We need a floor-standing six-axis arm for laser cutting and welding. It will go in our catalogue for small fabrication shops and college welding labs, who cut shaped panels and tube ends and weld brackets in short runs. I expect 200 a year. It should carry 5 kg at the wrist, cutting head included, and reach at least 1.25 m from the turning axis to the wrist centre. The arm has to turn through 300° or more. I'd like 100°/s from the three main axes and 250°/s from each wrist axis moving alone. Paths should repeat within 0.2 mm at the nozzle, and the nozzle must follow uneven sheet by itself over 25 mm, at 80 mm/s.

The laser, chiller, gas and control cabinet are settled. You get a 1.5 kW delivery fibre with a QBH plug, which mustn't bend tighter than 100 mm, cutting gas at 6 bar, water at 4 bar, and 200 V servo drives with 4 kW in all. Keep the standard tool flange, ISO 9409-1-40-4-M6, so that buyers can fit other tools. They also want somewhere on the upper arm to bolt a camera or a lamp, up to 2 kg. These shops are small and dusty, so its foot must fit within an 800 mm circle, and the whole thing must weigh under 350 kg and have its working parts sealed to IP54. Nothing may drop when the power fails, and someone who is trapped must be able to free any joint of the arm.

We're a machine shop with a foundry nearby. We can cut and harden gears, but we can't grind their teeth. I also don't want production to hang on one supplier of special robot gearing.

## Design

**What the joints must carry**

Before any balancing, the worst case for the shoulder is the arm leaning 70° forward or back. I allow 16 kg for the elbow with its motors, 12 kg for forearm and wrist, and 5 kg for the tool. On a 600 mm lower arm these 33 kg give 33 × 9.81 × 0.6 × sin 70° = 183 N m. The lower arm, 19 kg taken at half its length, adds 53 N m. Speeding up at 6 rad/s² against about 13.5 kg m² adds 81 N m. That makes about 317 N m, and a 2 kg camera adds some 15.

The reach follows from the lengths. The shoulder stands 110 mm ahead of the turning axis, and the wrist centre lies 720 mm along and 120 mm above the elbow axis, which is 730 mm in a straight line. Leaning 70° forward, the arm reaches 110 + 600 × sin 70° + 730 = 1,404 mm.

**Keeping weight off the elbow**

The plain layout puts a drive at the elbow. A gear case with its motor comes to some 30 kg, which would load the shoulder with 30 × 9.81 × 0.6 × sin 70° = 166 N m more. So both drives stay on the turret, one each side. The near one swings the lower arm. The far one swings a 140 mm crank, and a rod parallel to the arm lifts the elbow housing.

The elbow needs about 140 N m: the tool's 5 kg at 0.96 m and the forearm's 12 kg at 0.45 m give 100 N m, and acceleration the rest. At the narrowest corner of the parallelogram, 20°, the rod then carries 140 / (0.14 × sin 20°) = 2.9 kN. Its eyes have 6.5 mm of aluminium each side of the bearings, 24 mm wide, so the mean stress is under 10 MPa.

The shoulder still wants balancing. A counterweight 300 mm behind the axis would need about 74 kg, and the robot would pass 350 kg. Two tension springs do the same work. Fully forward, each pulls 631 N on a 162 mm lever, so the pair takes 204 N m; fully back, 545 N on 159 mm make it 173 N m. Their 5 mm wire is twisted with up to 450 MPa, or 546 with its curvature, which spring steel bears at rest. The end loops are bent harder, with 631 N × 17.5 mm / 12.3 mm³ = 900 MPa, and over 1,000 MPa with their curvature. Hard-drawn spring wire stands that at rest, but how many swings coils and loops last is to be tested; if the loops last too few, screwed-in ends must replace them; if the coils do, larger springs of thicker wire are needed. Should one break one day, the motor still carries the arm, but the ends can fly off: each spring needs a safety cord through its coils. Their hooks lie on ball bearing rollers, so that nothing rubs. The pins stand out 35 mm at most and take 631 × 0.035 = 22 N m, about 40 MPa; the M8 screws that hold the lower pins, drawn up to 25 kN, keep their joints shut up to some 65 N m.

**Gears without a tooth grinder**

Cycloidal or strain-wave reducers would be smaller, but they tie us to special suppliers. I use three spur stages that we can hob and harden: 20:80, 17:85 and 17:102, together 120:1. On the turning axis the last stage is 17:85, which makes 100:1. Each of the three axes has its own 1 kW, 3.2 N m servo with brake and absolute encoder, and all use the same countershafts.

Unground teeth need clearance, and clearance is lost motion at the nozzle. So the wheels of the last two stages are split. Springs turn a thin scissor wheel against the wide one, and the pinion's teeth are held between them. The shoulder gets nine springs per wheel, because they must also hold the arm when it leans back; the others get three. The shoulder's output springs give 9 × 165.9 N × 0.08 m = 119 N m. At rest they have to hold 89 N m at most, leaning 45° back with the camera on: 185 of weight less 96 from the tension springs. Those have 58 coils; with 67 they would be weaker and leave 215 − 82 = 133 N m at 55°, and the clearance would open even at rest. In harder moves it does open, which I accept in fast travel between cuts.

| Axis | Needed | Rated / peak |
|---|---|---|
| Turn | acceleration only, about 43 kg m² stretched out × 6 rad/s² = 258 N m | 290 / 400 N m |
| Shoulder | 162 N m, leaning 45° back: weight 177, acceleration 81, less 96 from the tension springs | 340 / 600 N m |
| Elbow | 140 N m | 300 / 400 N m |
| Roll | under 13 N m | 31 / 35 N m |
| Bend | 5 kg at 235 mm, 11.5 N m | 22 / 30 N m |
| Twist | 5 kg at 100 mm, 4.9 N m | 7.5 / 15 N m |

At the shoulder's 600 N m peak, the last pinion's teeth carry 5.9 kN over 20 mm of face at module 2. That is about 490 MPa at the root, which case-hardened 16MnCr5 takes as a peak. The output shafts run in preloaded taper roller bearings, 70 × 100 × 20, and the turret on a bolted crossed-roller ring.

**A slim wrist, driven from behind**

Three gearmotors of 1.85 kg each would outweigh the tool if they sat at the wrist. Behind the elbow they help to balance the forearm. A tube turns the forearm, a 15 mm tube inside it bends the wrist, and a 10 mm shaft inside that turns the flange. In the wrist, 16:64 bevels give the last reduction. Motors, planetary heads and bevels are bought, the bevels cut to drawing by a gear maker. The price of this layout is that the motions mix, so the controller must correct for it, and combined wrist moves run slower than single ones.

**The nozzle and its fibre**

A ball screw slide with 30 mm of stroke carries the head, and the nozzle itself is the capacitive height sensor. Lenses of 60 and 200 mm focus the beam. The protective window sits in a drawer that two screws release, since spatter makes it the optic changed most often.

The fibre is one length from the laser. It takes a slack turn in the hollow pedestal, which absorbs the turning axis's twist, rises through the 56 mm bore and runs outside the lower arm, through a loose clip there and a smooth ring on the forearm. The leads of the sensor and of the bend, twist and slide motors, the gas and the water pass a covered channel beside the crank and go up inside the lower arm. The roll motor's cable is clipped outside it.

**How the pieces are made**

At 200 a year, patterns pay and dies don't. Pedestal, base, turret and gear cases are sand-cast grey iron, where weight does no harm and stiffness helps. Lower arm, elbow housing and forearm are sand-cast A356, because they ride on the shoulder. All have 1.5° of draft and, on most machined faces, 3 mm of stock. The wrist fork and tilt housing are milled from 7075, slide and head from 6061. The output and twist shafts are turned from 42CrMo4, with their bearing seats ground. Hood, sheet plates and lids are laser-cut.

**Putting it together**

Turntable, gears and turret go together on the bench, then the base is bolted on from below. In each train the slow shaft's upper bearing comes last, because the train's last wheel can't pass it; warmed to 90 °C, it drops on. Then come near case, lower arm, crank with rod, and far case. The upper arm is built separately and pinned on, and the springs are hooked on with a puller, the arm upright. Each side gear case takes 2.5 l of oil through screw plugs.

**Against the brief**

- Payload 5 kg: met by the torques above; the tool is about 4.5 kg of it.
- Reach 1.25 m: met, 1,404 mm.
- Turn 300°: met, 340°.
- Main axes 100°/s: met, rated 120°/s; 3,000 rpm through 120:1 would give 150.
- Wrist 250°/s, one axis at a time: met; 3,000 rpm through the slowest train, 67:1, gives 268°/s.
- Nozzle travel: met, 30 mm at 100 mm/s. Whether it follows the sheet by itself is to be tested with the height controller.
- Repeat within 0.2 mm: missed when the twist axis reverses, where I estimate 0.3 mm. The first gear stages leave about 0.1 mm; whether all the other axes together keep within 0.2 mm is to be tested, also with the lower arm leaning back, where the shoulder's scissor springs have 119 − 89 = 30 N m left for acceleration. Programs should approach fine contours without reversing twist. Before release, the twist train must lose at least three quarters of its clearance, because the first gear stages already take 0.1 of the 0.2 mm; how its spur, bevel and mitre teeth can be held together in so slim a wrist has to be worked out.
- Fibre radius 100 mm: the last loop is laid out for it; to be tested over the wrist's range, and the other bends over the main axes'. The head has a receiver for the QBH plug.
- Gas at 6 bar, water at 4 bar: O-rings and fittings suit; to be pressure-tested.
- Power 4 kW: met. Of the motors' 3.7 kW, the main axes need (258 + 162 + 140) × 2.09 = 1,170 W at full speed; wrist, slide and brakes add under 400 W.
- Tool flange: met, four M6 on a 40 mm circle, with a 25 mm pilot and a 6 mm pin.
- No single gearing supplier: met; the planetary heads are catalogue parts, and more than one gear maker can cut the bevels.
- Accessory 2 kg: met, on a shelf over the forearm; 2 × 9.81 × 0.141 = 2.8 N m load its four M6 screws with some 35 N.
- 800 mm circle: met, 724 mm.
- Under 350 kg: met, about 304 kg.
- IP54: motors, sockets, bearings and gear rooms are sealed for it, the slide by felt wipers, to be tested. The cable ways are open, and the brake board lies bare in one: it must get a sealed housing.
- Power failure: every motor has a brake, but none is shown to hold, as no holding torque is specified yet. Each must be set by its axis's load; the shoulder's, with the camera on and no tension springs, is 247 / 120 = 2.1 N m.
- Freeing a trapped person: met with someone at the base, also when the mains is off or the stop button is pressed. Six buttons there free the arm's joints one by one, while a seventh or the enabling switch is held. From the cabinet's supply alone they would be dead just then, so a 24 V battery of 2 Ah hangs under the pedestal's deck, within reach of a hand door. One brake takes 0.8 A at most, so it lasts 2 / 0.8 = 2.5 hours; it must be checked and charged twice a year. Someone who is alone and held out of reach of the base can't press the buttons, and there the need is missed until a second set is fitted within reach, up the arm. A freed shoulder or elbow can sink, so the arm must be propped before its button is pressed.

None of the changes due before release is in the model yet: it still has the twist train's full clearance.

Two more limits remain. With the tool on, twist is kept to ±180°, and the bend stops early when the slide motor points at the forearm. The turning axis's end stop is a soft steel bar that bends in a full-speed run and must then be replaced. It is laid out for 75 J, but the arm stretched out brings 43 × 2.09² / 2 = 94 J at 120°/s. So it needs a stronger section or more room to bend, and then a trial run must show that it stops the arm.

design.py (build123d, millimetres) builds the pieces and their assembly, and ends with product, the parts list, where each made piece names the folder of its shop programs. Its other words: bodies: what moves as one, the first standing still; joins: how the copies of a body hold; joints: a tree, each at 0 in the pose drawn; stops: copies that meet at the end of a range; loops: pins that close a linkage; couples: gears, screws, belts and cables; springs: their two ends; cables: drawn only; order: each copy with the way it comes from, and how far; show: about six seconds of the product at work; stands: false if it is held, hung or bolted down; mounted: what a wall, door or bench holds; yearly: how many are made in a year; spec: the ratings, loads, sizes and flows of such a product; turn: leaves its place by turning; drives: what moves each axis; tools: tool points with their payload; unit: two parts of one bought reducer or screw; fills: oil, gas, sand, potting or vacuum in a vessel, not drawn; tolerances: datums, sizes and fits that matter, by piece. Part 1 of 6:

FILE: design.py
"""Six-axis parallel-link laser cutting and welding robot on its pedestal, with height slide and cutting head."""
import collections
import functools
import math

from build123d import *


# ---------------------------------------------------------------- axes and pose
SHOULDER_X, SHOULDER_Z = -110, 475  # axis 2 from axis 1 and from the underside of the base
ARM_L = 600  # axis 2 to axis 3, and the length of the parallel rod
CRANK_L = 140  # both levers of the parallelogram
ROLL_Z = 120  # axis 3 to the forearm's centre line
FOREARM_L = 720  # axis 3 to the wrist centre
FLANGE_A = 96  # wrist centre to the tool flange
LEAN, DIP, ROLL, BEND = 2, 35, 22, 17  # arm leaning back, forearm below level, axis 4, axis 5

# ---------------------------------------------------------------- shop practice
DRAFT = 1.5  # degrees, on all castings
SLOPE = math.tan(math.radians(DRAFT))
STOCK = 3  # left on cast faces that are machined
LEAD = 0.5  # lead-in of seats, spigots and shaft ends
GRIP = 0.03  # interference of a press fit, on the diameter
PLAY = 0.05  # clearance of a spigot, off the shaft
SNUG, TIGHT = 0.01, 0.02  # interference of a bearing's inner ring on a k5 seat or of a thin outer ring, and of other outer rings in N7 bores
SLIP, PIN_POSITION = 0.02, 0.025  # a dowel is pressed into one piece and has this play in the other; the zone that its holes' axes lie in
DIAMOND_LAND = 1  # of two pins far apart, one has a head that bears only across the line between them
BOND = 0.03  # gap for retaining compound, on the diameter
END_FLOAT, SHIM = 0.2, 0.5  # end play of a countershaft; the shim, chosen at assembly, that preloads a pair of bearings or sets a bevel gear
PITCH = {3: 0.5, 4: 0.7, 5: 0.8, 6: 1, 8: 1.25, 10: 1.5, 12: 1.75, 16: 2}
CLEAR = {3: 3.4, 4: 4.5, 5: 5.5, 6: 6.6, 8: 9, 10: 11, 12: 13.5, 16: 18}
SINK = {3: 6.5, 4: 8, 5: 10, 6: 11, 8: 15, 10: 18, 12: 20}  # counterbores for socket screws
OIL_PLUG = (10, 1, 8)  # taper screw plug DIN 906: thread, pitch, length


def ring_of(r, angles, x=0, y=0):
    return [(x + r * math.cos(math.radians(a)), y + r * math.sin(math.radians(a))) for a in angles]


def spaced(r, count, first=0):
    return ring_of(r, [first + 360 * k / count for k in range(count)])


def both(points):
    return [(x, side * y) for x, y in points for side in (1, -1)]


# ---------------------------------------------------------------- pedestal
PEDESTAL_H, PEDESTAL_R, PEDESTAL_TOP_R, PEDESTAL_EDGE = 220, 362, 300, 20
PEDESTAL_WALL, PEDESTAL_DECK, PEDESTAL_CHAMFER = 10, 16, 1
PEDESTAL_MOUTH_R, PEDESTAL_HATCH_R = 278, 110  # open underside, and the fibre's way up to axis 1
DOOR_W, DOOR_H, DOOR_ANGLE, DOOR_SPREAD = 170, 130, 50, 72  # three hand doors, from the back round the far side
DOOR_ANGLES = [DOOR_ANGLE + k * DOOR_SPREAD for k in (-1, 0, 1)]
ANCHORS = ring_of(300, [angle + half for angle in DOOR_ANGLES[::2] for half in (0, 180)])  # for M20 floor anchors: each outer door has one in it and one a hand's breadth beside it
SILL = Rot(0, 0, DOOR_ANGLE)
SILL_CLIP = SILL * Pos(322, -44, PEDESTAL_DECK)  # holds the fibre where it enters
DRAINS = spaced(150, 4, 45)  # in the deck, under the base
VENT, VENT_D = (100, 233, 335), 5  # height, angle, radius
BATTERY, BATTERY_FOOT, BATTERY_SCREWS = (115, 82, 40), 4, both([(-64.5, 28), (64.5, 28)])  # frees the brakes when the cabinet can't
BATTERY_SEAT = Pos(50, 200, PEDESTAL_H - PEDESTAL_DECK) * Rot(180, 0, 0)  # under the deck, within reach of a hand door

# ---------------------------------------------------------------- base; heights from its feet
BASE_R, BASE_UNDER, BASE_RIM, BASE_DECK, BASE_DECK_R = 197, 12, 85, 103, 137
BASE_WALL, BASE_CEILING = 10, 86
BASE_CREASE, BASE_FLANK, BASE_BACK, BASE_DECK_BACK = 94, 20.5, 200, 180  # from that angle on, flat flanks run into the box
BOX_HALF, BOX_FRONT, BOX_BACK, BOX_TOP, BOX_EAVE, BOX_RIDGE_X = 150, 140, 285, 190, 100, 195
BOX_SWING_R = 207  # the box's hollow front clears the turret
FOOT_Z, FOOT_HALF, FOOT_BACK, FOOT_R = 33, 186, 200, 22
FEET = [(-215, 0), (168, 168), (168, -168)]
CABLE_BORE = 56  # the way through axis 1
EARTH = (90, -52, BASE_CEILING)  # the base's earth screw
PANEL_W, PANEL_H, PANEL_T, PANEL_Z = 270, 76, 3, 56  # socket plate
PANEL_WINDOW = (236, 54)
PANEL_SCREWS = both([(-127, 28), (127, 28)])
SOCKETS, SOCKET_D = [(-66, 0), (-18, 0)], 36
UNIONS, UNION_D = [(-105, y) for y in (17, 0, -17)], 12  # cutting gas, water in, water out
BOARD_W, BOARD_H, BOARD_T, BOARD_X, BOARD_GAP = 104, 48, 1.6, 61, 15  # brake board
BOARD_HOLES = both([(-47, 19), (47, 19)])
BUTTONS, BOARD_PLUGS = [(-35 + 14 * k, 14) for k in range(6)] + [(0, -14)], [(-22, -15), (22, -15), (40, 0)]  # one button for each joint, and one to hold meanwhile; the last plug is the battery's
BUTTON_HOLE, BUTTON_STEM, BUTTON_GAP = 8, 13, 0.7
# Axis 1's stop is a mild steel bar that bends at 10 kN: 9 mm at its nose take up the 75 J of a run at full speed, and it is then replaced
STOP_X, STOP_HALF, STOP_Z, STOP_ANGLE = (103, 162, 188), (5, 8, 48), (110, 130), 173.2  # nose, root, foot
STOP_SCREWS, STOP_SEAT = both([(175, 35)]), 119

# ---------------------------------------------------------------- the gear train of axes 1 to 3
# Heights along its shafts count from the top of the floor bearings.
M1, Z_MOTOR, Z_FIRST = 1, 20, 80
M2, Z_FAST, Z_SECOND = 1.25, 17, 85
M3, Z_SLOW, Z_OUTPUT, Z_FIXED = 2, 17, 102, 85
# The countershafts run on fixed centres, with backlash for oil and heat; each motor is shifted into mesh on its screws
BACKLASH, FIRST_BACKLASH, MESH_SET = 0.1, 0.03, 0.4  # off the teeth of the split wheels and of the first wheel; play round a motor's pilot
# The flanks stay as hobbed and hardened, for want of a gear grinder. So the wheels of the last two stages are split:
# springs turn a thin scissor wheel against the wide one, and the pinion's teeth are held between the two
Split = collections.namedtuple("Split", "thin hub r pockets pin wire coil free fitted holes")
OUTPUT_SPLIT = Split(thin=5, hub=94, r=80, pockets=9, pin=(6, 14), wire=1.6, coil=9.6, free=21.5, fitted=14.5, holes=spaced(68, 3))  # 23.7 N/mm each; the holes hold it on the mill
FIXED_SPLIT = OUTPUT_SPLIT._replace(r=68, pockets=3)
SECOND_SPLIT = Split(thin=4, hub=36, r=40, pockets=9, pin=(4, 12), wire=1.25, coil=7.55, free=17, fitted=13, holes=[])  # 18.1 N/mm each
POCKET_ANGLE, SPLIT_PLAY, POCKET_PLAY, POCKET_END = 60, 0.1, 0.4, 5
SPLIT_SPRINGS = (3, 9, 3)  # in each split wheel of axes 1 to 3, evenly spaced; axis 2's also carry the arm when it leans back
SPLIT_HANDS = (1, -1, 1)  # the way the springs push on axes 1 to 3, so that the arm's weight rests on the wide wheels when it reaches forward
OUTPUT_WASHER, SECOND_WASHER = (80, 100, 1), (24, 44, 1)  # keep the scissor wheels on their hubs
CENTRES_1, CENTRES_2 = M1 * (Z_MOTOR + Z_FIRST) / 2, M2 * (Z_FAST + Z_SECOND) / 2
TRAIN_H, TRAIN_MOTOR = 48, 74  # the upper bearings' seats begin; the motor's face
SECOND_SPAN, OUTPUT_SPAN, FIRST_SPAN = (2, 18), (21, 46), (33, 45)
FAST_SPAN, SLOW_SPAN, PINION_SPAN = (1, 20), (19, 47), (31, 47)
FAST_SEAT, SLOW_SEAT, OUTPUT_SEAT, PINION_SHANK, PINION_PIN, PINION_END = 16, 24, 80, 12, 59, 69
FAST_KEY, SLOW_KEY, OUTPUT_KEY = (5, 5, 11), (8, 7, 14), (12, 8, 22)  # DIN 6885: wide, high, long
KEY_DEPTH = {3: 1.8, 5: 3, 8: 4, 12: 5}
B6001, B6003, B6004, B6005 = (12, 28, 8), (17, 35, 10), (20, 42, 12), (25, 47, 12)
B6700, B6802, B6804, HK1210 = (10, 15, 4), (15, 24, 5), (20, 32, 7), (12, 16, 10)
CROSSED = (20, 36, 8)  # preloaded crossed roller bearing
B32914, B32910, B32005 = (70, 100, 20), (50, 72, 15), (25, 47, 15)  # taper roller bearings
SEAL_OUTPUT, SEAL_POST, SEAL_ROLL, SEAL_ELBOW, SEAL_CROWN, SEAL_FLANGE = (70, 90, 10), (110, 130, 12), (60, 80, 8), (32, 47, 6), (35, 42, 4), (18, 24, 3)
SERVO_SQ, SERVO_L, SERVO_FLANGE, SERVO_PILOT, SERVO_SHAFT = 100, 100, 12, 95, 19  # 100 mm servo face
SERVO_BOLTS = spaced(115 / 2, 4, 45)
SERVO_TAPS = both([(-28, 20), (28, 20)])
TERMINAL_H, TERMINAL_LID, TERMINAL_FLOOR = 25, 3, 7
TERMINAL_OUTLINE = [(90, 0), (58, 49), (-58, 49), (-90, 0), (-58, -49), (58, -49)]
TERMINAL_SCREWS = [(80, 0), (-80, 0), *both([(53, 41), (-53, 41)])]
TERMINAL_INLET, ENCODER_D = (64, 0), 40
MOTOR_SOCKET, MOTOR_SOCKET_FOOT, MOTOR_SOCKET_SCREWS = (24, 14, 14), 2, both([(-18, 33)])  # inside the box: power and brake, encoder

# ---------------------------------------------------------------- axis 1 and turret; heights from the base's feet
SLEW = (80, 165, 22)  # bolted crossed roller ring
SLEW_Z, SLEW_PITCH = 112, 124
SLEW_INNER, SLEW_OUTER, SLEW_SINK = spaced(97 / 2, 10), spaced(148 / 2, 10, 18), 5.4
SLEW_TOP = SLEW_Z + SLEW[2]
NECK_R, NECK_Z, TABLE_UNDER, TABLE_Z = 100, 114, 144, 154
STOP_LUG_W, STOP_LUG_R = 16, 120
SPIGOT_Z, POST_FOOT, POST_SEAT_Z, POST_TOP = 116, 116.5, 149, 216
POST_PINS = spaced(34.5, 6, 30)  # carry axis 1's torque from the post into the base
NECK_PLUGS, NECK_PLUG_Z = (202.5, 247.5), 126  # grease ways to the main bearing
TABLE_DRAIN, TURRET_FILLER = (120, -40), (0, 192)
TURRET_FRONT, TURRET_FRONT_HALF, TURRET_CORNER_X, TURRET_HALF, TURRET_R = -118, 60, -62, 116, 202
TABLE_LIP = 5
DECK_Z, CEILING_Z, COLUMN_Z, CHEEK_Z, CHEEK_BACK, CHEEK_IN = 222, 204, 342, 402, 120, 54
SWING_R = 168  # room for the crank
LEVER_NOTCH_Z = 320  # beyond the anvil the front wall ends here, under the crank's lever, so that the sleeve meets the anvil first
CABLE_HOLE, CABLE_HOLE_D = (85, 238), 22  # passes the plugs of axes 2 and 3
# The anvil behind the front wall, from axis 2: it stops the arm at 76 degrees forward and 71 back, and the crank 72 below level
ANVIL_X, ANVIL_Y, ANVIL_TOP, ANVIL_SHOULDER, ANVIL_CREST = (-2.5, 18), (15, 54), -103, -115, (0.5, 14)
TURN_SLOW, TURN_MOTOR = (M3 * (Z_SLOW + Z_FIXED) / 2, 0), (144, 0)
_run = TURN_MOTOR[0] - TURN_SLOW[0]
_along = (CENTRES_2 ** 2 - CENTRES_1 ** 2 + _run ** 2) / (2 * _run)
TURN_FAST = (TURN_SLOW[0] + _along, math.sqrt(CENTRES_2 ** 2 - _along ** 2))
TABLE_BOLTS = both([(-106, 42), (-52, 104), (35, 105), (110, 105)]) + [(178, -55), (191, 0)]
TABLE_DOWELS = [(-88, 74), (150, -98)]
TURRET_TOOLING = TABLE_BOLTS[4:8]  # drilled through, under the gear cases
PAD_X, PAD_Y, PAD_Z = (12, 88), 134, 200  # pad for the calibration gauge
PAD_SCREWS, TURRET_PLUGS, TURRET_PLUG_Y = [(28, 184), (72, 184)], [(53, 211), (100, 200)], 114
RATING_W, RATING_H, RATING_T, RATING_Z, RATING_X = 88, 116, 1.5, 270, -113
RATING_SCREWS = both([(-37, 51), (37, 51)])
HOOD_FRONT, HOOD_BACK, HOOD_HALF, HOOD_TOP, HOOD_T, HOOD_FOOT, HOOD_FOOT_L = 128, 236, 74, 424, 2, 24, 42
HOOD_Z = TABLE_Z + TRAIN_MOTOR
HOOD_SCREWS = both([(137, 88), (159, 88)])
HOOD_SLOT = (92, 32)  # the rod dips into it when the arm leans back
HOOD_PLUG = (195, 410)  # a screw in the near side

# ---------------------------------------------------------------- gear cases; x toward the motor, z outward from the robot's middle
CASE_ANGLE = 48  # the lobe, below the rear
CASE_R, CASE_LOBE, CASE_TIP, CASE_WALL = 140, (250, 92), (294, 45), 9
CASE_IN, CASE_FLOOR, CASE_SPLIT, COVER_FACE, COVER_CROWN = 78, 88, 144, 170, 178
CASE_TRAIN = CASE_SPLIT - TRAIN_H
CASE_SLOW = (M3 * (Z_SLOW + Z_OUTPUT) / 2, 0)
CASE_FAST = (CASE_SLOW[0] + CENTRES_2, 0)
CASE_MOTOR = (CASE_FAST[0] + CENTRES_1, 0)
CASE_BOLTS = both([(185, 60), (224, 50), (266, 30)])
CASE_PINS = both([(205, 35)])
COVER_BOLTS = ring_of(124, (180, 132, -132, 59, -59)) + both([(226, 81)])
COVER_PINS, COVER_SEAT, COVER_SINK = both([(140, 102)]), 158, 24
COVER_PLUGS, PLUG_R, PLUG_RECESS = [(0, -102), (112, 48)], 24, (15, 2)  # cast pads; the second is dished
CASE_PLUG_Z = 128  # the filler and two drains in the rim
CASE_OIL = 2.5  # litres, measured in: the bath covers the main bearings' lowest rollers and wets the output seal's lip
INNER_BEARING_Z, OUTER_BEARING_Z, OUTPUT_END, OUTPUT_HEADS = 90, 146, 72, 168
OUTPUT_BOLTS, OUTPUT_PINS = spaced(24, 6, 30), spaced(27, 3)
CAP_R, CAP_TOP, CAP_EAR_R, CAP_EAR_T, CAP_ROOF = 73, 188, 9, 4, 181
CAP_SCREWS = spaced(78, 3, 60)
CAP_RING, CAP_RING_Z = (95, 3), 172  # O-ring
LUG_ANGLE, LUG_R, LUG_TOP = 132, 162, 156
SPRING_Y, SPRING_OD, SPRING_WIRE, SPRING_PIN = 104, 40, 5, 16
HOOK_ROLLER, HOOK_D = (8, 26, 11), 20  # each hook lies in the groove of a sealed ball bearing
ROLLER_SEAT = HOOK_ROLLER[2] / 2
EYE_T, EYE_OUTLINE, EYE_OPENING = 5, [(0, 0, 13), (26, 21, 11), (39, 36, 8), (-4, 35, 8)], [(-4, 16, 3), (24, 16, 8), (41, 37, 3), (-2, 36, 8)]
# On the near case's inner face, a covered channel leads the lines beside the crank's sweep and into the arm's hub, toward axis 2
GUIDE_X, GUIDE_HALF, GUIDE_FLOOR, GUIDE_TOP, GUIDE_WAY, GUARD_T = (108, 161), 28, 33.5, 48.5, 28, 2  # heights from that face
GUIDE_SCREWS, GUIDE_SEAT, GUARD_SCREWS = both([(146, 20.5)]), 17, both([(114, 21), (155.5, 21)])
# Each line's diameter and its places: in axis 1's bore, across and up the channel, and in the bundle that goes on to the tool
Way = collections.namedtuple("Way", "d bore lane bundle", defaults=[None])
BEND_LEAD, TWIST_LEAD = Way(9, (3, -20), (-9.3, 4.5)), Way(9, (-15, -17), (9.3, 4.5))
SLIDE_LEAD, SENSOR_LEAD = Way(8, (-6, -20), (0, 4.5), (0, -5.6)), Way(5, (-1, -10), (-10.5, 12), (3.5, 5))
GAS_HOSE, FEED_HOSE, RETURN_HOSE = Way(6, (-15, -7), (3.5, 11.8), (-6.3, -1.5)), Way(6, (-22, -6), (10.5, 12), (-3.3, 5)), Way(6, (-8, -9), (-3.5, 11.8), (6.3, -1.5))
FIBRE_BORE = (-3, 19)

# ---------------------------------------------------------------- lower arm, crank and rod; x rearward, z along the arm
HUB_R, HUB_NEAR, HUB_ROOM = 100, 76, (-46, 30)
HUB_SLOT = (-85, -24, -55)  # front, inner side and top of the slot that the lines pass when the arm leans forward
ARM_HALF, ARM_FRONT, ARM_FRONT_TOP, ARM_WEB, ARM_BACK, ARM_WALL = 55, -48, -40, 22, 46, 8
ARM_FLANGES_Z, ARM_BAND, ARM_FORK_R, ARM_FORK_IN = 168, (524, 548), 39, 27
ELBOW_BEARING_Y, SEALING_CAP = 32, (37, 5)
TIE_BEARING_Y, TIE_FLOAT, TIE_SPOT_D, TIE_SPOT_Y = 43, 2, 34, 59.5  # the tie bearing's outer ring floats in the arm's bore
ARM_PLUGS, ARM_PLUG_X, ARM_SIDE_PLUG = [(-30, 452), (34, 325)], (40.5, 42.5), (8, 397, 54)
ARM_CLIPS, ARM_CLIP_Y = [(-12, 330), (-24, 270)], 53
BUFFER, BUFFER_X, BUFFER_SEAT, FRONT_BUFFER, HEEL = (40, 26, 14), 97, 5, (28, -5), (14, 8)
REAR_BUFFER, ELBOW_BUFFER = (42.5, 0), (34, 30, 461)  # the second meets the rod's upper pin 65 degrees below square
CRANK_R, CRANK_IN, CRANK_OUT, CRANK_BOSS_R, CRANK_BOSS_Y, TIE_SHANK = 122, 58, 76, 18, 15, 20
CRANK_TOOLING = spaced(80, 4, 45)
CRANK_SLEEVE, EYE_RELIEF = (50, 36), (3, 30, 112, 152)  # meets the anvil, and the arm's web 70 degrees above square
ROD_W, ROD_HALF, ROD_EYE_R, ROD_SHOULDER, ROD_PIN_D = 26, 12, 24, 2, 22

# ---------------------------------------------------------------- elbow housing; x rearward from axis 3, z toward the forearm
NOSE_X, BACK_X, BACK_R, BACK_Z, PLATE_T = -120, 108, 92, 144, 12
# x, half width, bottom, top, corner radius
BARREL_ROWS = [(NOSE_X - STOCK, 54, 66, 174, 48), (-108, 62, 58, 182, 50), (10, 63, 56, 186, 48)]
FLARE_ROWS = [BARREL_ROWS[-1], (30, 65, 54, 198, 48), (50, 69, 52, 212, 50), (70, 74, 51, 221, 55), (84, 80, 51, 227, 66), (98, 88, 53, 233, 83)]
LEVER_IN, LEVER_WEB, LEVER_OUT, LEVER_R = 58, 66, 74, 38
ELBOW_PIN_D, ELBOW_FLANGE_D, ELBOW_FLANGE_Y = 32, 58, 71
ELBOW_PIN_SCREWS = spaced(23, 4, 45)
ROD_SPOT_Y = 72
ROLL_FRONT_X, ROLL_REAR_X, GEAR_ROOM_X = -91, 38, 55  # the shoulders of axis 4's bearings
M4, Z_ROLL_PINION, Z_ROLL = 1.5, 20, 73
MOTOR_SPREAD = 34
ROLL_MOTOR = (-MOTOR_SPREAD, ROLL_Z + math.sqrt((M4 * (Z_ROLL + Z_ROLL_PINION) / 2) ** 2 - MOTOR_SPREAD ** 2))
Z_BEND_PINION, Z_TUBE_WHEEL, BEND_PINION_SPAN, TUBE_WHEEL_SPAN, LOCKING_BUSH = 30, 63, (93, 106), (94, 105), (15, 28, 10)
BEND_MOTOR = (MOTOR_SPREAD, ROLL_Z + math.sqrt((M4 * (Z_TUBE_WHEEL + Z_BEND_PINION) / 2) ** 2 - MOTOR_SPREAD ** 2))
TWIST_MOTOR = (0, ROLL_Z)
GEARMOTOR_SQ, GEARMOTOR_L, GEARMOTOR_PILOT, GEARMOTOR_SHAFT, GEARMOTOR_OUT, GEARMOTOR_FLANGE = 60, 112, 50, 14, 34, 8  # 60 mm servo face
GEARMOTOR_BOLTS = spaced(70 / 2, 4, 45)
GEARMOTOR_SOCKET, SLIDE_SOCKET, SOCKET_BACK = 16, 10, 14  # the small motors' angled sockets, and their place from the rear end
SPACER_L, COUPLING_SCREWS = 36, (114, 138)
PLATE_SCREWS = ring_of(82, (75, 105, 0, 180, 222, 318), 0, BACK_Z)
ROLL_GEAR_SPAN, ROLL_PINION_SPAN, ROLL_TUBE_END, ROLL_TUBE_BORE = (76, 92), (75, 93), 75, 25
PLATE_PINS = [(-77, 114), (77, 114)]
ROLL_GEAR_SCREWS, ROLL_GEAR_SEAT = spaced(19, 6), 86
SIDE_PLUGS, SIDE_PLUG_Y = [(-70, ROLL_Z), (88, ROLL_Z)], (67, 84)
SIDE_PAD, SIDE_BAND, SIDE_BAND_Y = 26, ((-104, 70), (99, 141)), 64
SHELF_X, SHELF_HALF, SHELF_Z, SHELF_TOP, SHELF_NOSE = (-252, 8), 42, 188, 220, -212
SHELF_SCREWS, SHELF_PLUGS = both([(-95, 20), (-15, 20)]), both([(-236, 24)])
HUMP_Z, HUMP_HOLDER = 226, (97, 0, 237)
CLIP_SEAT, CABLE_D, GUIDE_D, CONDUIT_D = 5, 14, 20, 34
HOLDER_WALL, HOLDER_W, HOLDER_RISE, HOLDER_FOOT = 4, 22, 13, {5: 14, 6: 20}  # conduit holders and guide rings; the foot goes by the screw

# ---------------------------------------------------------------- forearm and wrist; x rearward from the wrist centre
WRIST_BACK, FOREARM_ROOT, FOREARM_WALL, ROLL_FLANGE_T, ROLL_FLANGE_D, ROLL_PILOT = 72, 583, 6, 8, 96, 54
FOREARM_ROWS = [(WRIST_BACK - STOCK, 38, -37, 38, 12), (152, 42, -52, 58, 20), (400, 43, -54, 60, 22), (FOREARM_ROOT + STOCK, 46, -58, 58, 26)]
FOREARM_BOLTS = spaced(38, 4, 45)
FOREARM_PLUGS, FOREARM_PLUG_Y, FOREARM_SPOT = [(96, 4), (146, 30), (82, -20)], (39, 40, 38), 10
FOREARM_CLIPS, FOREARM_CLIP_Y = [(160, -2), (250, -5)], 41
FOREARM_HOLDER, FOREARM_PAD = (268, 0, -56), 12  # the conduit ends on a pad underneath
GEAR_POCKET, GEAR_POCKET_L = (68, 46, 10.5), 52  # milled into the forearm's mouth, 3 clear of the wrist's gears
WRIST_R, WRIST_HALF, WRIST_GAP, WRIST_SLOT, WRIST_HEEL = 41, 38, 23.5, 33, 37
RIB_X, RIB_HALF, SHIELD_Y, SEAL_BOSS_D = 22.5, 12, 25, 46  # the rib over the bevel pinions and the sealed floors under the crown wheels
PINION_ROOM, PINION_FLOOR, COLLAR_X = 19, 24, 36
WRIST_SCREWS, WRIST_SEAT, WRIST_PINS = both([(-11, 29), (11, 29)]), 62, [(-25, 27), (25, -27)]
CROWN_ROOM, SIDE_TOP, SIDE_BEARING_Y, SIDE_CAP_D, SIDE_CAP_Y = 66, 43.5, 32.5, 43, 42
SIDE_SCREWS = spaced(36.5, 6, 30)
SPUR_M, Z_SPUR, SPUR_W, SPUR_HUB = 1, 20, 12, 2
PINION_Y = SPUR_M * Z_SPUR
BEVEL_M, Z_BEVEL, Z_CROWN, BEVEL_FACE, CROWN_Y, CROWN_WEB, CROWN_SEAT = 1, 16, 64, 8, (23, 32), 28, 29
MITRE_M, Z_MITRE, MITRE_FACE, MITRE_SPAN, MITRE_BORE, MITRE_FLAT = 1.5, 18, 6.5, (9.5, 15.5), 12, 5.2
CROWN_SCREWS, CROWN_PINS = spaced(14, 6, 30), spaced(14, 2)
CARTRIDGE_D, SPUR_L, COLLAR_D, WASHER_D, WASHER_T = 22, 30, 17, 18, 1
# A cartridge is swung by its flange to set the spur mesh, 0.09 either way, and screwed down on shims that set the bevel pinion's distance
ECCENTRIC, CARTRIDGE_SWING, CARTRIDGE_FLOOR = 1, 5, 67
EAR_PITCH_R, EAR_ANGLE, EAR_R, EAR_SHIM, EAR_RELIEF = 16.5, 58, 4.2, (4.1, 8, SHIM), 0.3
CARTRIDGE_SCREWS = ring_of(EAR_PITCH_R, (EAR_ANGLE, -EAR_ANGLE))
CARTRIDGE_SPAN, NEEDLE_SEAT = (COLLAR_X + WASHER_T, WRIST_BACK - WASHER_T - PLAY), HK1210[2] + 0.5
TUBE_D, TUBE_BORE, TUBE_GEAR_X, TUBE_START, SHAFT_D, BUSH = B6802[0], 11, 88, 116, B6700[0] - 0.04, (10, 12, 12)
STEADY_SQ, STEADY_GAP, STEADY_BEARING, STEADY_SCREWS = 40, 24, 112, both([(-14, 16), (14, 16)])  # carries the middle tube beside its gear
STEADY_END = STEADY_BEARING + B6804[2]
SHAFT_KEY, SHAFT_KEY_SPAN = (3, 3, 12), (108, 120)  # DIN 6885, in the centre shaft's coupling, from axis 3
TILT_R, TILT_FRONT, TILT_HALF, NOSE_D, NOSE_END, FLANGE_NECK = 22, 19, 23, 29, 70, 22
MITRE_ROOM, TILT_CAP_X, TILT_CAP_D, TILT_CAP_T, TRUNNION_DEPTH = 29, 14.8, 30, 1.5, 6
FLANGE_D, FLANGE_T, FLANGE_BORE, FLANGE_PIN = 50, 8, 25, (0, 20)  # ISO 9409-1-40-4-M6
FLANGE_BOLTS = spaced(20, 4, 45)

# ---------------------------------------------------------------- slide and head; z out of the flange from the wrist centre, x toward the fibre
BRACKET_W, BRACKET_X, BRACKET_SEAT = 58, (-40, 42), 104
BRACKET_FOOT, BRACKET_CHAMFER = 26, 6  # its wedge starts beside the flange
BRACKET_SCREWS, BRACKET_PINS, MOUNT_PINS, HEAD_PINS = both([(-27, 14.5), (24, 14.5)]), [(24, 23.5), (-27, -23.5)], both([(0, 23.5)]), both([(5, 22)])
SLIDE_Z, SLIDE_X, SLIDE_HALF, SLIDE_FLOOR, SLIDE_ROOM, SLIDE_ROOM_HALF = (112, 159), (-44, 50), 28, 118, -38, 19
SCREW_Z, STROKE, THRUST_X, COUPLING_X, SLIDE_SET_SCREWS = 141, 30, 56, (71, 93), (75, 87)
MOUNT_FLANGE, MOUNT_SEAT, MOUNT_TOP, MOUNT_SCREWS, THRUST = 92, 95, 100, both([(-12, 23.5), (12, 23.5)]), (6, 19, 12)
RAIL, RAIL_H, RAIL_HOLES, RAIL_BLOCK = (75, 12, 8), 13, [(-25, 0), (0, 0), (25, 0)], (45, 27)  # miniature 12 rail with the long block
RAIL_TAPS, RAIL_TAP_DEPTH, CARRIAGE_HEADS = both([(-10, 10), (10, 10)]), 3.5, 163
NUT_D, NUT_X, NUT_SCREWS = 14, 24, ring_of(10.5, (60, 120, 240, 300))  # 8 x 2 ball nut
SLIDE_MOTOR_SQ, SLIDE_MOTOR_L, SLIDE_MOTOR_PILOT, SLIDE_MOTOR_BOLTS = 57, 110, 38.1, both([(-23.57, 23.57), (23.57, 23.57)])  # NEMA 23 face
CARRIAGE_X, CARRIAGE_Z, CARRIAGE_SEAT, TONGUE_HALF = (-36, 36), (161.5, 207), 152, 15
APRON_X, APRON_T, FELT_T, FELT_BACK = (-56, 68), 3, 3, 0.5  # the carriage's apron shuts the channel over the whole stroke, and squeezes a felt wiper all round it by a sixth
WIPER_END = 56
STRAP_ENDS = [(30, 137), (7, 171)]  # the braid that earths the head across the slide
HEAD_SQ, HEAD_X = 56, (-60, 64)
BEAM_Z = CARRIAGE_Z[1] + HEAD_SQ / 2
HEAD_SCREWS, HEAD_SEAT, HEAD_PLUGS = both([(-17, 22), (27, 22)]), 51, [(-20, -50), (20, -50)]
LENS_D, LENS_T, APERTURE, GAS_BORE, FOCUS_X, COLLIMATE_X = 30, 6, 26, 22, -12, 70
CELL_D, CELL_SPAN, CELL_ROOM, SPACER_D, CENTRING_Z = 34, (-14, -2.5), 35, 37, -9.5  # two screws shift the focus lens against two plungers, to centre the beam
CELL_THREAD, CELL_THREAD_Z, RETAINER = (30.5, 0.5), -7, (27.9, 2.5)  # a threaded ring holds the focus lens dry
WATER_X, WATER_PORTS, WATER_Y, DRILL_POINT = -23, (36, 52), 10, 1.25  # the cooling passage
FIBRE_END, FOCUS_THREAD, RECEIVER_PILOT = 133, (24, 1.5), 22  # 60 above the collimating lens; a third of a turn of the receiver moves the focus by 5.5
RECEIVER_D, RECEIVER_Z, LOCK_RING_T = 36, (113, 128, 144, 160), 4  # pilot, thread, head, top
BAYONET_Z, BAYONET_PIN, BAYONET_R, BAYONET_TURN = 153, 3, 11, 60  # QBH
HEAD_RING, GLAND = (26, 2), 1.6  # O-rings, squeezed by a fifth
WINDOW_CLEAR, WINDOW_Z, WINDOW_GROOVE, WINDOW_SQUEEZE = 24, 3.2, (30.2, 1.5, 3), 0.5  # from the slot's floor: the seal ring's rim lies in a groove and holds the glass in
COLLIMATOR_TOP, COLLIMATOR_FLANGE, COLLIMATOR_SCREWS, PLUG_BORE = 138, 5, spaced(24, 4, 45), 16
DRAWER_X, DRAWER_T, DRAWER_W, DRAWER_R, WINDOW = -32, 12, 39, 5.5, (27.9, 4.1)
DRAWER_SCREWS, DRAWER_DEPTH, DRAWER_PLATE, DRAWER_KEY = [(-23.5, 0), (23.5, 0)], 47, (54, 20), (23.5, 6)  # upside down, the plate stops on the key pin
CONE_D, CONE_END, CONE_SPIGOT, CONE_DEPTH, CERAMIC_D, NOZZLE_X, NOZZLE_TIP = 42, -156, 30, 10, 12, -166, -209
GAS_PORT, SENSOR_PORT, PLUG_SCREW = -44, -135, 148
CONTACT_D, CONTACT_BORE, CONTACT_TOP, CONTACT_SEAT = 8.6, 7.4, -131.5, (11, -158)  # the nozzle screws into a brass sleeve in the ceramic, and a spring pin bears on its stem
PREAMP, PREAMP_AT, PREAMP_FOOT, PREAMP_SCREWS = (24, 50, 12), (8, 24), 5, both([(0, 21)])  # the sensor's preamplifier, on the head's far side

# ---------------------------------------------------------------- frames of the links
BASE = Pos(0, 0, PEDESTAL_H)
SHOULDER = BASE * Pos(SHOULDER_X, 0, SHOULDER_Z)
ARM = SHOULDER * Rot(0, LEAN, 0)
CRANK = SHOULDER * Rot(0, -DIP, 0)
ROD = CRANK * Pos(CRANK_L, 0, 0) * Rot(0, DIP + LEAN, 0)
ELBOW = ARM * Pos(0, 0, ARM_L) * Rot(0, -LEAN - DIP, 0)
FOREARM = ELBOW * Pos(-FOREARM_L, 0, ROLL_Z) * Rot(-ROLL, 0, 0)
TILT = FOREARM * Rot(0, BEND, 0)
TOOL = TILT * Rot(0, -90, 0)
FLIP = Rot(180, 0, 0)
NEAR, FAR = Rot(90, 0, 0), Rot(-90, 0, 0)  # z toward -y, with y up; z toward +y, with y down
REAR, FRONT = Location(Plane.YZ), Location(Plane.YZ) * Rot(0, 180, 0)  # z toward +x or -x, with y up
CASES = [SHOULDER * Rot(0, CASE_ANGLE, 0) * side for side in (NEAR, FAR)]
HEAD = TOOL * Pos(0, 0, BEAM_Z) * Rot(0, 90, 0)  # z up the beam, x toward the wrist
UP, DOWN = (Align.CENTER, Align.CENTER, Align.MIN), (Align.CENTER, Align.CENTER, Align.MAX)


def at(frame, points, z=0, turn=Location()):
    """Places on a face of that frame."""
    return [frame * Pos(x, y, z) * turn for x, y in points]


def flipped(points):
    return [(x, -y) for x, y in points]


def radial(z, angle, r):
    """A place at that radius, its z pointing outward."""
    return Rot(0, 0, angle) * Pos(r, 0, z) * Rot(0, 90, 0)


# ================================================================ sketches and tools that several pieces share
def outline(points, z=0):
    """A polygon at height z; a third number rounds that corner."""
    face = Face(Wire.make_polygon([(p[0], p[1], z) for p in points]))
    for x, y, r in (p for p in points if len(p) > 2):
        face = face.fillet_2d(r, [face.vertices().sort_by_distance((x, y, z))[0]])
    return face if face.normal_at().Z > 0 else -face


def belted(circles, z=0, grow=0):
    """The outline of a band round circles (x, y, r), given anticlockwise."""
    circles, touch = [(x, y, r + grow) for x, y, r in circles], []
    for (x0, y0, r0), (x1, y1, r1) in zip(circles, circles[1:] + circles[:1]):
        touch.append(math.atan2(y1 - y0, x1 - x0) - math.acos((r0 - r1) / math.hypot(x1 - x0, y1 - y0)))
    on, edges = lambda c, a: (c[0] + c[2] * math.cos(a), c[1] + c[2] * math.sin(a), z), []
    for k, c in enumerate(circles):
        come, go = touch[k - 1], touch[k]
        edges += [Edge.make_three_point_arc(on(c, come), on(c, come + (go - come) % math.tau / 2), on(c, go)), Edge.make_line(on(c, go), on(circles[(k + 1) % len(circles)], go))]
    return Face(Wire(edges))


def drafted(face, height, angle=DRAFT):
    """A prism on that face, up or down, which narrows as it leaves it."""
    return Solid.extrude_taper(face if height > 0 else -face, (0, 0, height), angle)


def boss(r, height):
    """A round cast boss, r at its free end, standing up or hanging down from z = 0."""
    root = r + abs(height) * SLOPE
    return Solid.make_cone(root, r, abs(height), Plane.XY if height > 0 else -Plane.XY)


def turned(start, outside, inside=None, edge=LEAD):
    """Half section for a revolve about z. Steps are (diameter, up to z), or (from diameter, to diameter, up to z); square outer corners are broken."""
    def side(steps):
        z, points = start, []
        for *d, end in steps:
            points += [(d[0] / 2, z), (d[-1] / 2, end)]
            z = end
        return points
    corners = side(outside) + side(inside or [(0, outside[-1][-1])])[::-1]
    corners = [Vector(*p) for k, p in enumerate(corners) if p != corners[k - 1]]
    corners = [p for k, p in enumerate(corners) if abs((p - corners[k - 1]).cross(corners[(k + 1) % len(corners)] - p).Z) > 1e-9]
    points = []
    for k, p in enumerate(corners):
        a, b = corners[k - 1] - p, corners[(k + 1) % len(corners)] - p
        size = min(edge, 0.3 if min(a.length, b.length) < 2.5 else edge)
        square = abs(a.dot(b)) < 1e-9 and a.cross(b).Z < 0 and p.X > 0 and min(a.length, b.length) >= 0.95
        points += [p + a.normalized() * size, p + b.normalized() * size] if square and edge else [p]
    return Face(Wire.make_polygon([(p.X, 0, p.Y) for p in points]))


def cutter(*steps, lead=0, above=0):
    """A stepped round hole from z = 0 down: (diameter, depth), ...; lead chamfers its mouth."""
    r, z = steps[0][0] / 2, 0
    points = [(0, above), (r + lead, above), (r + lead, 0), (r, -lead)]
    for d, depth in steps:
        points += [(d / 2, z), (d / 2, -depth)] if z else [(d / 2, -depth)]
        z = -depth
    points = [(x, 0, h) for x, h in dict.fromkeys(points + [(0, z)])]
    return Solid.revolve(Face(Wire.make_polygon(points)), 360, Axis.Z)


def cut(places, tool):
    with Locations(*places):
        add(tool, mode=Mode.SUBTRACT)


def put(places, solid):
    with Locations(*places):
        add(solid)


def tapped(m, depth, above=0):
    return cutter((m, depth), (round(m - PITCH[m], 1), depth + 3 * PITCH[m]), above=above)


def spot_tapped(m, depth, spot, above):
    return cutter((spot, above), (m, above + depth), (round(m - PITCH[m], 1), above + depth + 3 * PITCH[m])).moved(Pos(0, 0, above))


def sunk(m, above, below):
    """Counterbore and clearance hole, with z = 0 under the screw's head."""
    return cutter((SINK[m], above), (CLEAR[m], above + below)).moved(Pos(0, 0, above))


def seat(bearing, depth=None, relief=2, tight=0):
    """A bearing's bore, relieved under its inner ring."""
    d, big, wide = bearing
    depth = depth or wide
    return cutter((big - tight, depth), (big - 2 * math.ceil((big - d) / 8), depth + relief), lead=LEAD)


def cut_shaft_seats(slow, fast, z, turn=Location(), deeper=0, relief=2):
    """The bores for the bearings of a train's two countershafts."""
    for centre, bearing in ((slow, B6004), (fast, B6001)):
        cut(at(Location(), [centre], z, turn), seat(bearing, bearing[2] + deeper, relief))


def plug_hole(depth):
    d, pitch, length = OIL_PLUG
    return cutter((d, length + 4), (d - pitch, depth), above=2)


def pad(x, y, z, height, r=3):
    """A cast pad between those x and y."""
    return drafted(outline([(x[0], y[0], r), (x[1], y[0], r), (x[1], y[1], r), (x[0], y[1], r)], z), height)


def gear_outline(module, teeth, z, backlash):
    """Involute teeth of 20 degrees, one of them on +x."""
    pitch = module * teeth / 2
    base, root, tip = pitch * math.cos(math.radians(20)), pitch - 1.25 * module, pitch + module
    involute = lambda r: math.tan(a := math.acos(min(base / r, 1))) - a
    half = lambda r: (math.pi * module / 2 - backlash) / (2 * pitch) + involute(pitch) - involute(r)
    low = max(base, root + 0.3 * module)
    flank = [(root, half(low) + 0.2 * module / root)] + [(r := low + (tip - low) * k / 4, half(r)) for k in range(5)]
    edges, step = [], math.tau / teeth
    for k in range(teeth):
        rise, fall, after = ([Vector(r * math.cos(n * step + s * a), r * math.sin(n * step + s * a), z) for r, a in flank] for n, s in ((k, -1), (k, 1), (k + 1, -1)))
        edges += [Edge.make_line(*rise[:2]), Edge.make_three_point_arc(*rise[1::2]), Edge.make_three_point_arc(rise[-1], Vector(tip * math.cos(k * step), tip * math.sin(k * step), z), fall[-1]),
                  Edge.make_three_point_arc(*fall[:0:-2]), Edge.make_line(fall[1], fall[0]), Edge.make_line(fall[0], after[0])]
    return Face(Wire(edges))


def cut_teeth(module, teeth, span, backlash=0):
    """Takes the tooth gaps out of a blank."""
    rim = Face(Wire.make_circle(module * (teeth / 2 + 1) + 1, Plane.XY.offset(span[0])), [gear_outline(module, teeth, span[0], backlash).outer_wire()])
    extrude(rim, amount=span[1] - span[0], dir=(0, 0, 1), mode=Mode.SUBTRACT)


def tip_d(module, teeth):
    return module * (teeth + 2)


def key_place(d, key, span):
    """Where a key lies in its shaft: on +x, its underside on the keyway's floor."""
    return Pos(d / 2 - KEY_DEPTH[key[0]], 0, sum(span) / 2) * Rot(0, 90, 0)


def key_slot(key, height):
    return Solid.extrude(belted([((key[2] - key[0]) / 2, 0, key[0] / 2), ((key[0] - key[2]) / 2, 0, key[0] / 2)]), (0, 0, height))


def keyway_top(d, key):
    return d / 2 - KEY_DEPTH[key[0]] + key[1] + 0.3


def section(x, half, z0, z1, r):
    """A rounded section across x, with draft from its parting on y = 0."""
    drop = half * SLOPE
    return outline([(0, z0), (half, z0 + drop, r), (half, z1 - drop, r), (0, z1), (-half, z1 - drop, r), (-half, z0 + drop, r)]).moved(Pos(x, 0, 0) * REAR)


def lofted(rows, ruled=True):
    return Solid.make_loft([section(*row).outer_wire() for row in rows], ruled)


def across(points, half):
    """A side view (x, z), drawn out to both sides."""
    return Solid.extrude(outline(points, -half), (0, 0, 2 * half)).moved(NEAR)


# ================================================================ pedestal and base
def hollowed(body, *rooms):
    """A casting: its pattern's body less its cores."""
    with BuildPart() as casting:
        add(body)
        for room in rooms:
            add(room, mode=Mode.SUBTRACT)
    return casting.part


def pedestal_body():
    with BuildPart() as pedestal:
        revolve(outline([(0, -STOCK), (PEDESTAL_R + 1, -STOCK), (PEDESTAL_TOP_R, PEDESTAL_H, PEDESTAL_EDGE), (PEDESTAL_TOP_R - 22, PEDESTAL_H), (PEDESTAL_TOP_R - 25, PEDESTAL_H + STOCK), (0, PEDESTAL_H + STOCK)]).moved(NEAR), Axis.Z)
    return pedestal.part


def pedestal_room():
    lean, inner = (PEDESTAL_R - PEDESTAL_TOP_R) / PEDESTAL_H, PEDESTAL_R - PEDESTAL_WALL
    low, high = PEDESTAL_DECK, PEDESTAL_H - PEDESTAL_DECK
    with BuildPart() as room:
        revolve(outline([(0, -STOCK - 1), (PEDESTAL_MOUTH_R + 1, -STOCK - 1), (PEDESTAL_MOUTH_R, low), (inner - lean * low, low, 8), (inner - lean * high, high, 14),
                         (PEDESTAL_HATCH_R + 1, high), (PEDESTAL_HATCH_R, PEDESTAL_H + STOCK + 1), (0, PEDESTAL_H + STOCK + 1)]).moved(NEAR), Axis.Z)
        cut([(x, y, high) for x, y in FEET], boss(20, -18))
        for angle in DOOR_ANGLES:
            with BuildSketch(Plane(Rot(0, 0, angle) * Pos(PEDESTAL_MOUTH_R - 20, 0, low + DOOR_H / 2) * REAR)):
                RectangleRounded(DOOR_W, DOOR_H, 25)
            extrude(amount=PEDESTAL_R - PEDESTAL_MOUTH_R + 25)
    return room.part


def pedestal_casting():
    return hollowed(pedestal_body(), pedestal_room())


def make_pedestal():
    with BuildPart() as pedestal:
        add(pedestal_casting())
        split(bisect_by=Plane.XY, keep=Keep.TOP)
        split(bisect_by=Plane.XY.offset(PEDESTAL_H), keep=Keep.BOTTOM)
        revolve(outline([(PEDESTAL_R - PEDESTAL_CHAMFER, 0), (PEDESTAL_R + PEDESTAL_CHAMFER, 0), (PEDESTAL_R + PEDESTAL_CHAMFER, 2 * PEDESTAL_CHAMFER)]).moved(NEAR), Axis.Z, mode=Mode.SUBTRACT)
        cut(at(BASE, FEET), cutter((16, PEDESTAL_DECK + 19)))
        cut(at(BASE, DRAINS), cutter((CLEAR[8], PEDESTAL_DECK + 1)))
        cut(at(Location(), ANCHORS, 0, FLIP), cutter((22, PEDESTAL_DECK + 1)))
        cut([SILL_CLIP], cutter((5, PEDESTAL_DECK + 1)))
        cut(at(BATTERY_SEAT, BATTERY_SCREWS), tapped(5, 10))
        cut([radial(*VENT)], cutter((VENT_D, PEDESTAL_WALL + 3)))
    return pedestal.part


def base_plan(z, grow, back=BASE_BACK):
    """An arc round the front, and two flat flanks."""
    r, back = BASE_R + grow, back + grow
    (x, y), = ring_of(r, [BASE_CREASE])
    end = y - (back - x) * math.tan(math.radians(BASE_FLANK))
    corners = [(x, -y, z), (back, -end, z), (back, end, z), (x, y, z)]
    return Face(Wire([Edge.make_three_point_arc(corners[-1], (-r, 0, z), corners[0]), *map(Edge.make_line, corners, corners[1:])]))


def base_box(wall):
    """The connection box; with a wall, the room inside it."""
    low, rise = BASE_UNDER - bool(wall), BOX_TOP - BASE_UNDER
    back, half = BOX_BACK + STOCK + 2 - wall - STOCK * bool(wall), BOX_HALF + 2 - wall
    with BuildPart() as box:
        add(drafted(outline([(BOX_FRONT + wall, -half), (back, -half, 10), (back, half, 10), (BOX_FRONT + wall, half)], low), rise - wall))
        add(across([(90, 0), (back + 10, 0), (back + 10, BOX_EAVE - 10 - wall), (BOX_RIDGE_X - wall / 2, BOX_TOP - wall, 20), (90, BOX_TOP - wall)], 200), mode=Mode.INTERSECT)
        cut([(0, 0, BOX_TOP + 5)], boss(BOX_SWING_R - 3 + wall, -BOX_TOP if wall else BASE_RIM - BOX_TOP - 5))
    return box.part

def base_body():
    with BuildPart() as base:
        inset = BASE_R - BASE_DECK_R
        loft([base_plan(BASE_UNDER, 0), base_plan(BASE_RIM - 4, -2), base_plan(BASE_RIM, -5), base_plan(BASE_DECK, -inset, BASE_DECK_BACK + inset)], ruled=True)
        add(base_box(0))
        add(drafted(outline([(10, -FOOT_HALF), (FOOT_BACK, -FOOT_HALF, 12), (FOOT_BACK, FOOT_HALF, 12), (10, FOOT_HALF)], BASE_UNDER), FOOT_Z - BASE_UNDER))
        add(drafted(belted([(*FEET[0], FOOT_R), (20 - BASE_R, 0, FOOT_R + 6)], BASE_UNDER), FOOT_Z - BASE_UNDER))
        put([(0, 0, BASE_DECK - 1)], boss(56, SPIGOT_Z + STOCK - BASE_DECK))
        add(pad((STOP_X[1] - 2, STOP_X[2] + 2), (-STOP_HALF[2] - 2, STOP_HALF[2] + 2), BASE_RIM, STOP_Z[0] + STOCK - BASE_RIM, 5))
        put([(x, y, BASE_UNDER) for x, y in FEET], boss(16, -BASE_UNDER - STOCK))
        cut([(0, 0, SLEW_Z + 10)], boss(CABLE_BORE / 2, BASE_CEILING - SLEW_Z - 14))
    return base.part


def base_room():
    with BuildPart() as room:
        loft([base_plan(BASE_UNDER - 1, -BASE_WALL), base_plan(BASE_RIM - 14, -BASE_WALL - 2), base_plan(BASE_CEILING - 2, -BASE_WALL - 25)], ruled=True)
        add(base_box(BASE_WALL))
        add(drafted(outline([(100, -122), (230, -122), (230, 122), (100, 122)], BASE_UNDER - 1), BASE_CEILING - BASE_UNDER - 9))  # cable way
    return room.part


def base_casting():
    return hollowed(base_body(), base_room())


PANEL = Pos(BOX_BACK, 0, PANEL_Z) * REAR
STOP_PAD = [(x, side * (STOP_HALF[2] + 3)) for x, side in ((STOP_X[1] - 3, -1), (STOP_X[2] + 3, -1), (STOP_X[2] + 3, 1), (STOP_X[1] - 3, 1))]


def make_base():
    with BuildPart() as base:
        add(base_casting())
        split(bisect_by=Plane.XY, keep=Keep.TOP)
        with BuildSketch(Plane.XY.offset(SLEW_Z)):  # land and spigot for the main bearing
            Circle(60)
            Circle((SLEW[0] - PLAY) / 2, mode=Mode.SUBTRACT)
        extrude(amount=10, mode=Mode.SUBTRACT)
        cut([(0, 0, SPIGOT_Z + 10)], cutter((120, 10)))
        cut(at(Location(), POST_PINS, SPIGOT_Z), cutter((6 + SLIP, 11), lead=0.3))
        extrude(outline(STOP_PAD, STOP_Z[0]), amount=STOCK, mode=Mode.SUBTRACT)
        cut(at(Location(), STOP_SCREWS, STOP_Z[0]), tapped(10, 19))
        cut(at(FLIP, SLEW_INNER, -BASE_CEILING), sunk(5, 3, 30))
        cut([Pos(*EARTH) * FLIP], spot_tapped(5, 9, 15, 3))
        cut(at(Location(), FEET, FOOT_Z), cutter((30, 2), (CLEAR[16], FOOT_Z)))
        split(bisect_by=Plane.YZ.offset(BOX_BACK), keep=Keep.BOTTOM)
        with BuildSketch(Plane(PANEL)):
            RectangleRounded(*PANEL_WINDOW, 8)
        extrude(amount=-16, mode=Mode.SUBTRACT)
        cut(at(PANEL, PANEL_SCREWS), cutter((5, 14)))
    return base.part


def make_stop_bar():
    (nose, root, back), (thin, thick, foot) = STOP_X, STOP_HALF
    half = [(nose, -thin, 4.5), (root, -thick, 8), (root, -foot, 4), (back, -foot, 4)]
    with BuildPart() as bar:
        extrude(outline(half + [(x, -y, r) for x, y, r in half[::-1]], STOP_Z[0]), amount=STOP_Z[1] - STOP_Z[0])
        cut(at(Location(), STOP_SCREWS, STOP_SEAT), sunk(10, STOP_Z[1] - STOP_SEAT, STOP_SEAT - STOP_Z[0]))
    return bar.part


# ================================================================ turntable and turret
def turret_plan(z, grow=0):
    r, half, front = TURRET_R + min(grow, 0), TURRET_HALF + grow, TURRET_FRONT - grow
    with BuildSketch() as plan:
        add(outline([(front, TURRET_FRONT_HALF + grow / 2, 12), (front, -TURRET_FRONT_HALF - grow / 2, 12), (TURRET_CORNER_X - grow / 2, -half, 30), (r + 1, -half), (r + 1, half), (TURRET_CORNER_X - grow / 2, half, 30)]))
        Circle(r, mode=Mode.INTERSECT)
    return plan.face().moved(Pos(0, 0, z))


def turntable_casting():
    top = TABLE_Z + STOCK
    with BuildPart() as table:
        add(drafted(turret_plan(top, TABLE_LIP), TABLE_UNDER - top))
        put([(0, 0, TABLE_UNDER)], boss(NECK_R - 1, NECK_Z - TABLE_UNDER))
        add(drafted(belted([(*TURN_SLOW, 32), (*TURN_FAST, 25)], TABLE_UNDER), -11))  # under the countershafts' bearings
        add(pad((-STOP_LUG_R, 8 - NECK_R), (-STOP_LUG_W / 2, STOP_LUG_W / 2), TABLE_UNDER, NECK_Z + 1 - TABLE_UNDER, 2))
        cut([(0, 0, NECK_Z - 1)], boss(SLEW[1] / 2 - STOCK - 1, SLEW_TOP - STOCK - NECK_Z + 1))
        cut([(0, 0, SLEW_TOP - 10)], boss(SEAL_POST[0] / 2, 40))
    return table.part


TABLE_PORTS = [Pos(*TABLE_DRAIN, TABLE_UNDER + 0.5) * FLIP, *[radial(NECK_PLUG_Z, angle, NECK_R - 1) for angle in NECK_PLUGS]]


def make_turntable():
    with BuildPart() as table:
        add(turntable_casting())
        split(bisect_by=Plane.XY.offset(TABLE_Z), keep=Keep.BOTTOM)
        cut([Pos(0, 0, NECK_Z) * FLIP], cutter((SLEW[1] + 3 * PLAY, SLEW_TOP - NECK_Z), (SLEW_PITCH + 10, SLEW_TOP - NECK_Z + 1.5), lead=LEAD))
        cut([(0, 0, TABLE_Z)], cutter((SEAL_POST[1], SEAL_POST[2] + 1), (SEAL_POST[0] + 8, 22), lead=LEAD))
        cut(at(Location(), SLEW_OUTER, SLEW_TOP, FLIP), tapped(5, 15))
        cut_shaft_seats(TURN_SLOW, TURN_FAST, TABLE_Z)
        cut(TABLE_PORTS, plug_hole(18))
        cut(at(Location(), TABLE_BOLTS, TABLE_UNDER + 1, FLIP), sunk(8, 2, 10))
        cut(at(Location(), TABLE_DOWELS, TABLE_Z), cutter((8, 12), lead=LEAD))
    return table.part


def under_case(gap, x=None, z=None):
    """A point (x, z) on the line that runs gap below the gear cases' lower edge."""
    normal = math.radians(-CASE_ANGLE) - math.acos((CASE_R - CASE_LOBE[1] + 2) / (CASE_LOBE[0] - 4))
    c, s, r = math.cos(normal), math.sin(normal), CASE_R + gap
    return (x, SHOULDER_Z + (r - c * (x - SHOULDER_X)) / s) if z is None else (SHOULDER_X + (r - s * (z - SHOULDER_Z)) / c, z)


MOTOR_BOSSES, MOTOR_PAD_R = [(TURN_MOTOR[0] + x, y) for x, y in SERVO_BOLTS if x < 0], 52


def anvil():
    top, shoulder = SHOULDER_Z + ANVIL_TOP, SHOULDER_Z + ANVIL_SHOULDER
    (front, back), (crest_front, crest_back), spread = (SHOULDER_X + x for x in ANVIL_X), (SHOULDER_X + x for x in ANVIL_CREST), (shoulder - DECK_Z + 1) * SLOPE
    with BuildPart() as rib:
        add(pad((front - spread, back + spread), (ANVIL_Y[0] - spread, ANVIL_Y[1] + spread), DECK_Z - 1, top - DECK_Z + 1, 6))
        add(across([(front - 10, DECK_Z - 2), (back + 10, DECK_Z - 2), (back, shoulder), (crest_back, top), (crest_front, top), (front, shoulder)], TURRET_HALF), mode=Mode.INTERSECT)
    return rib.part
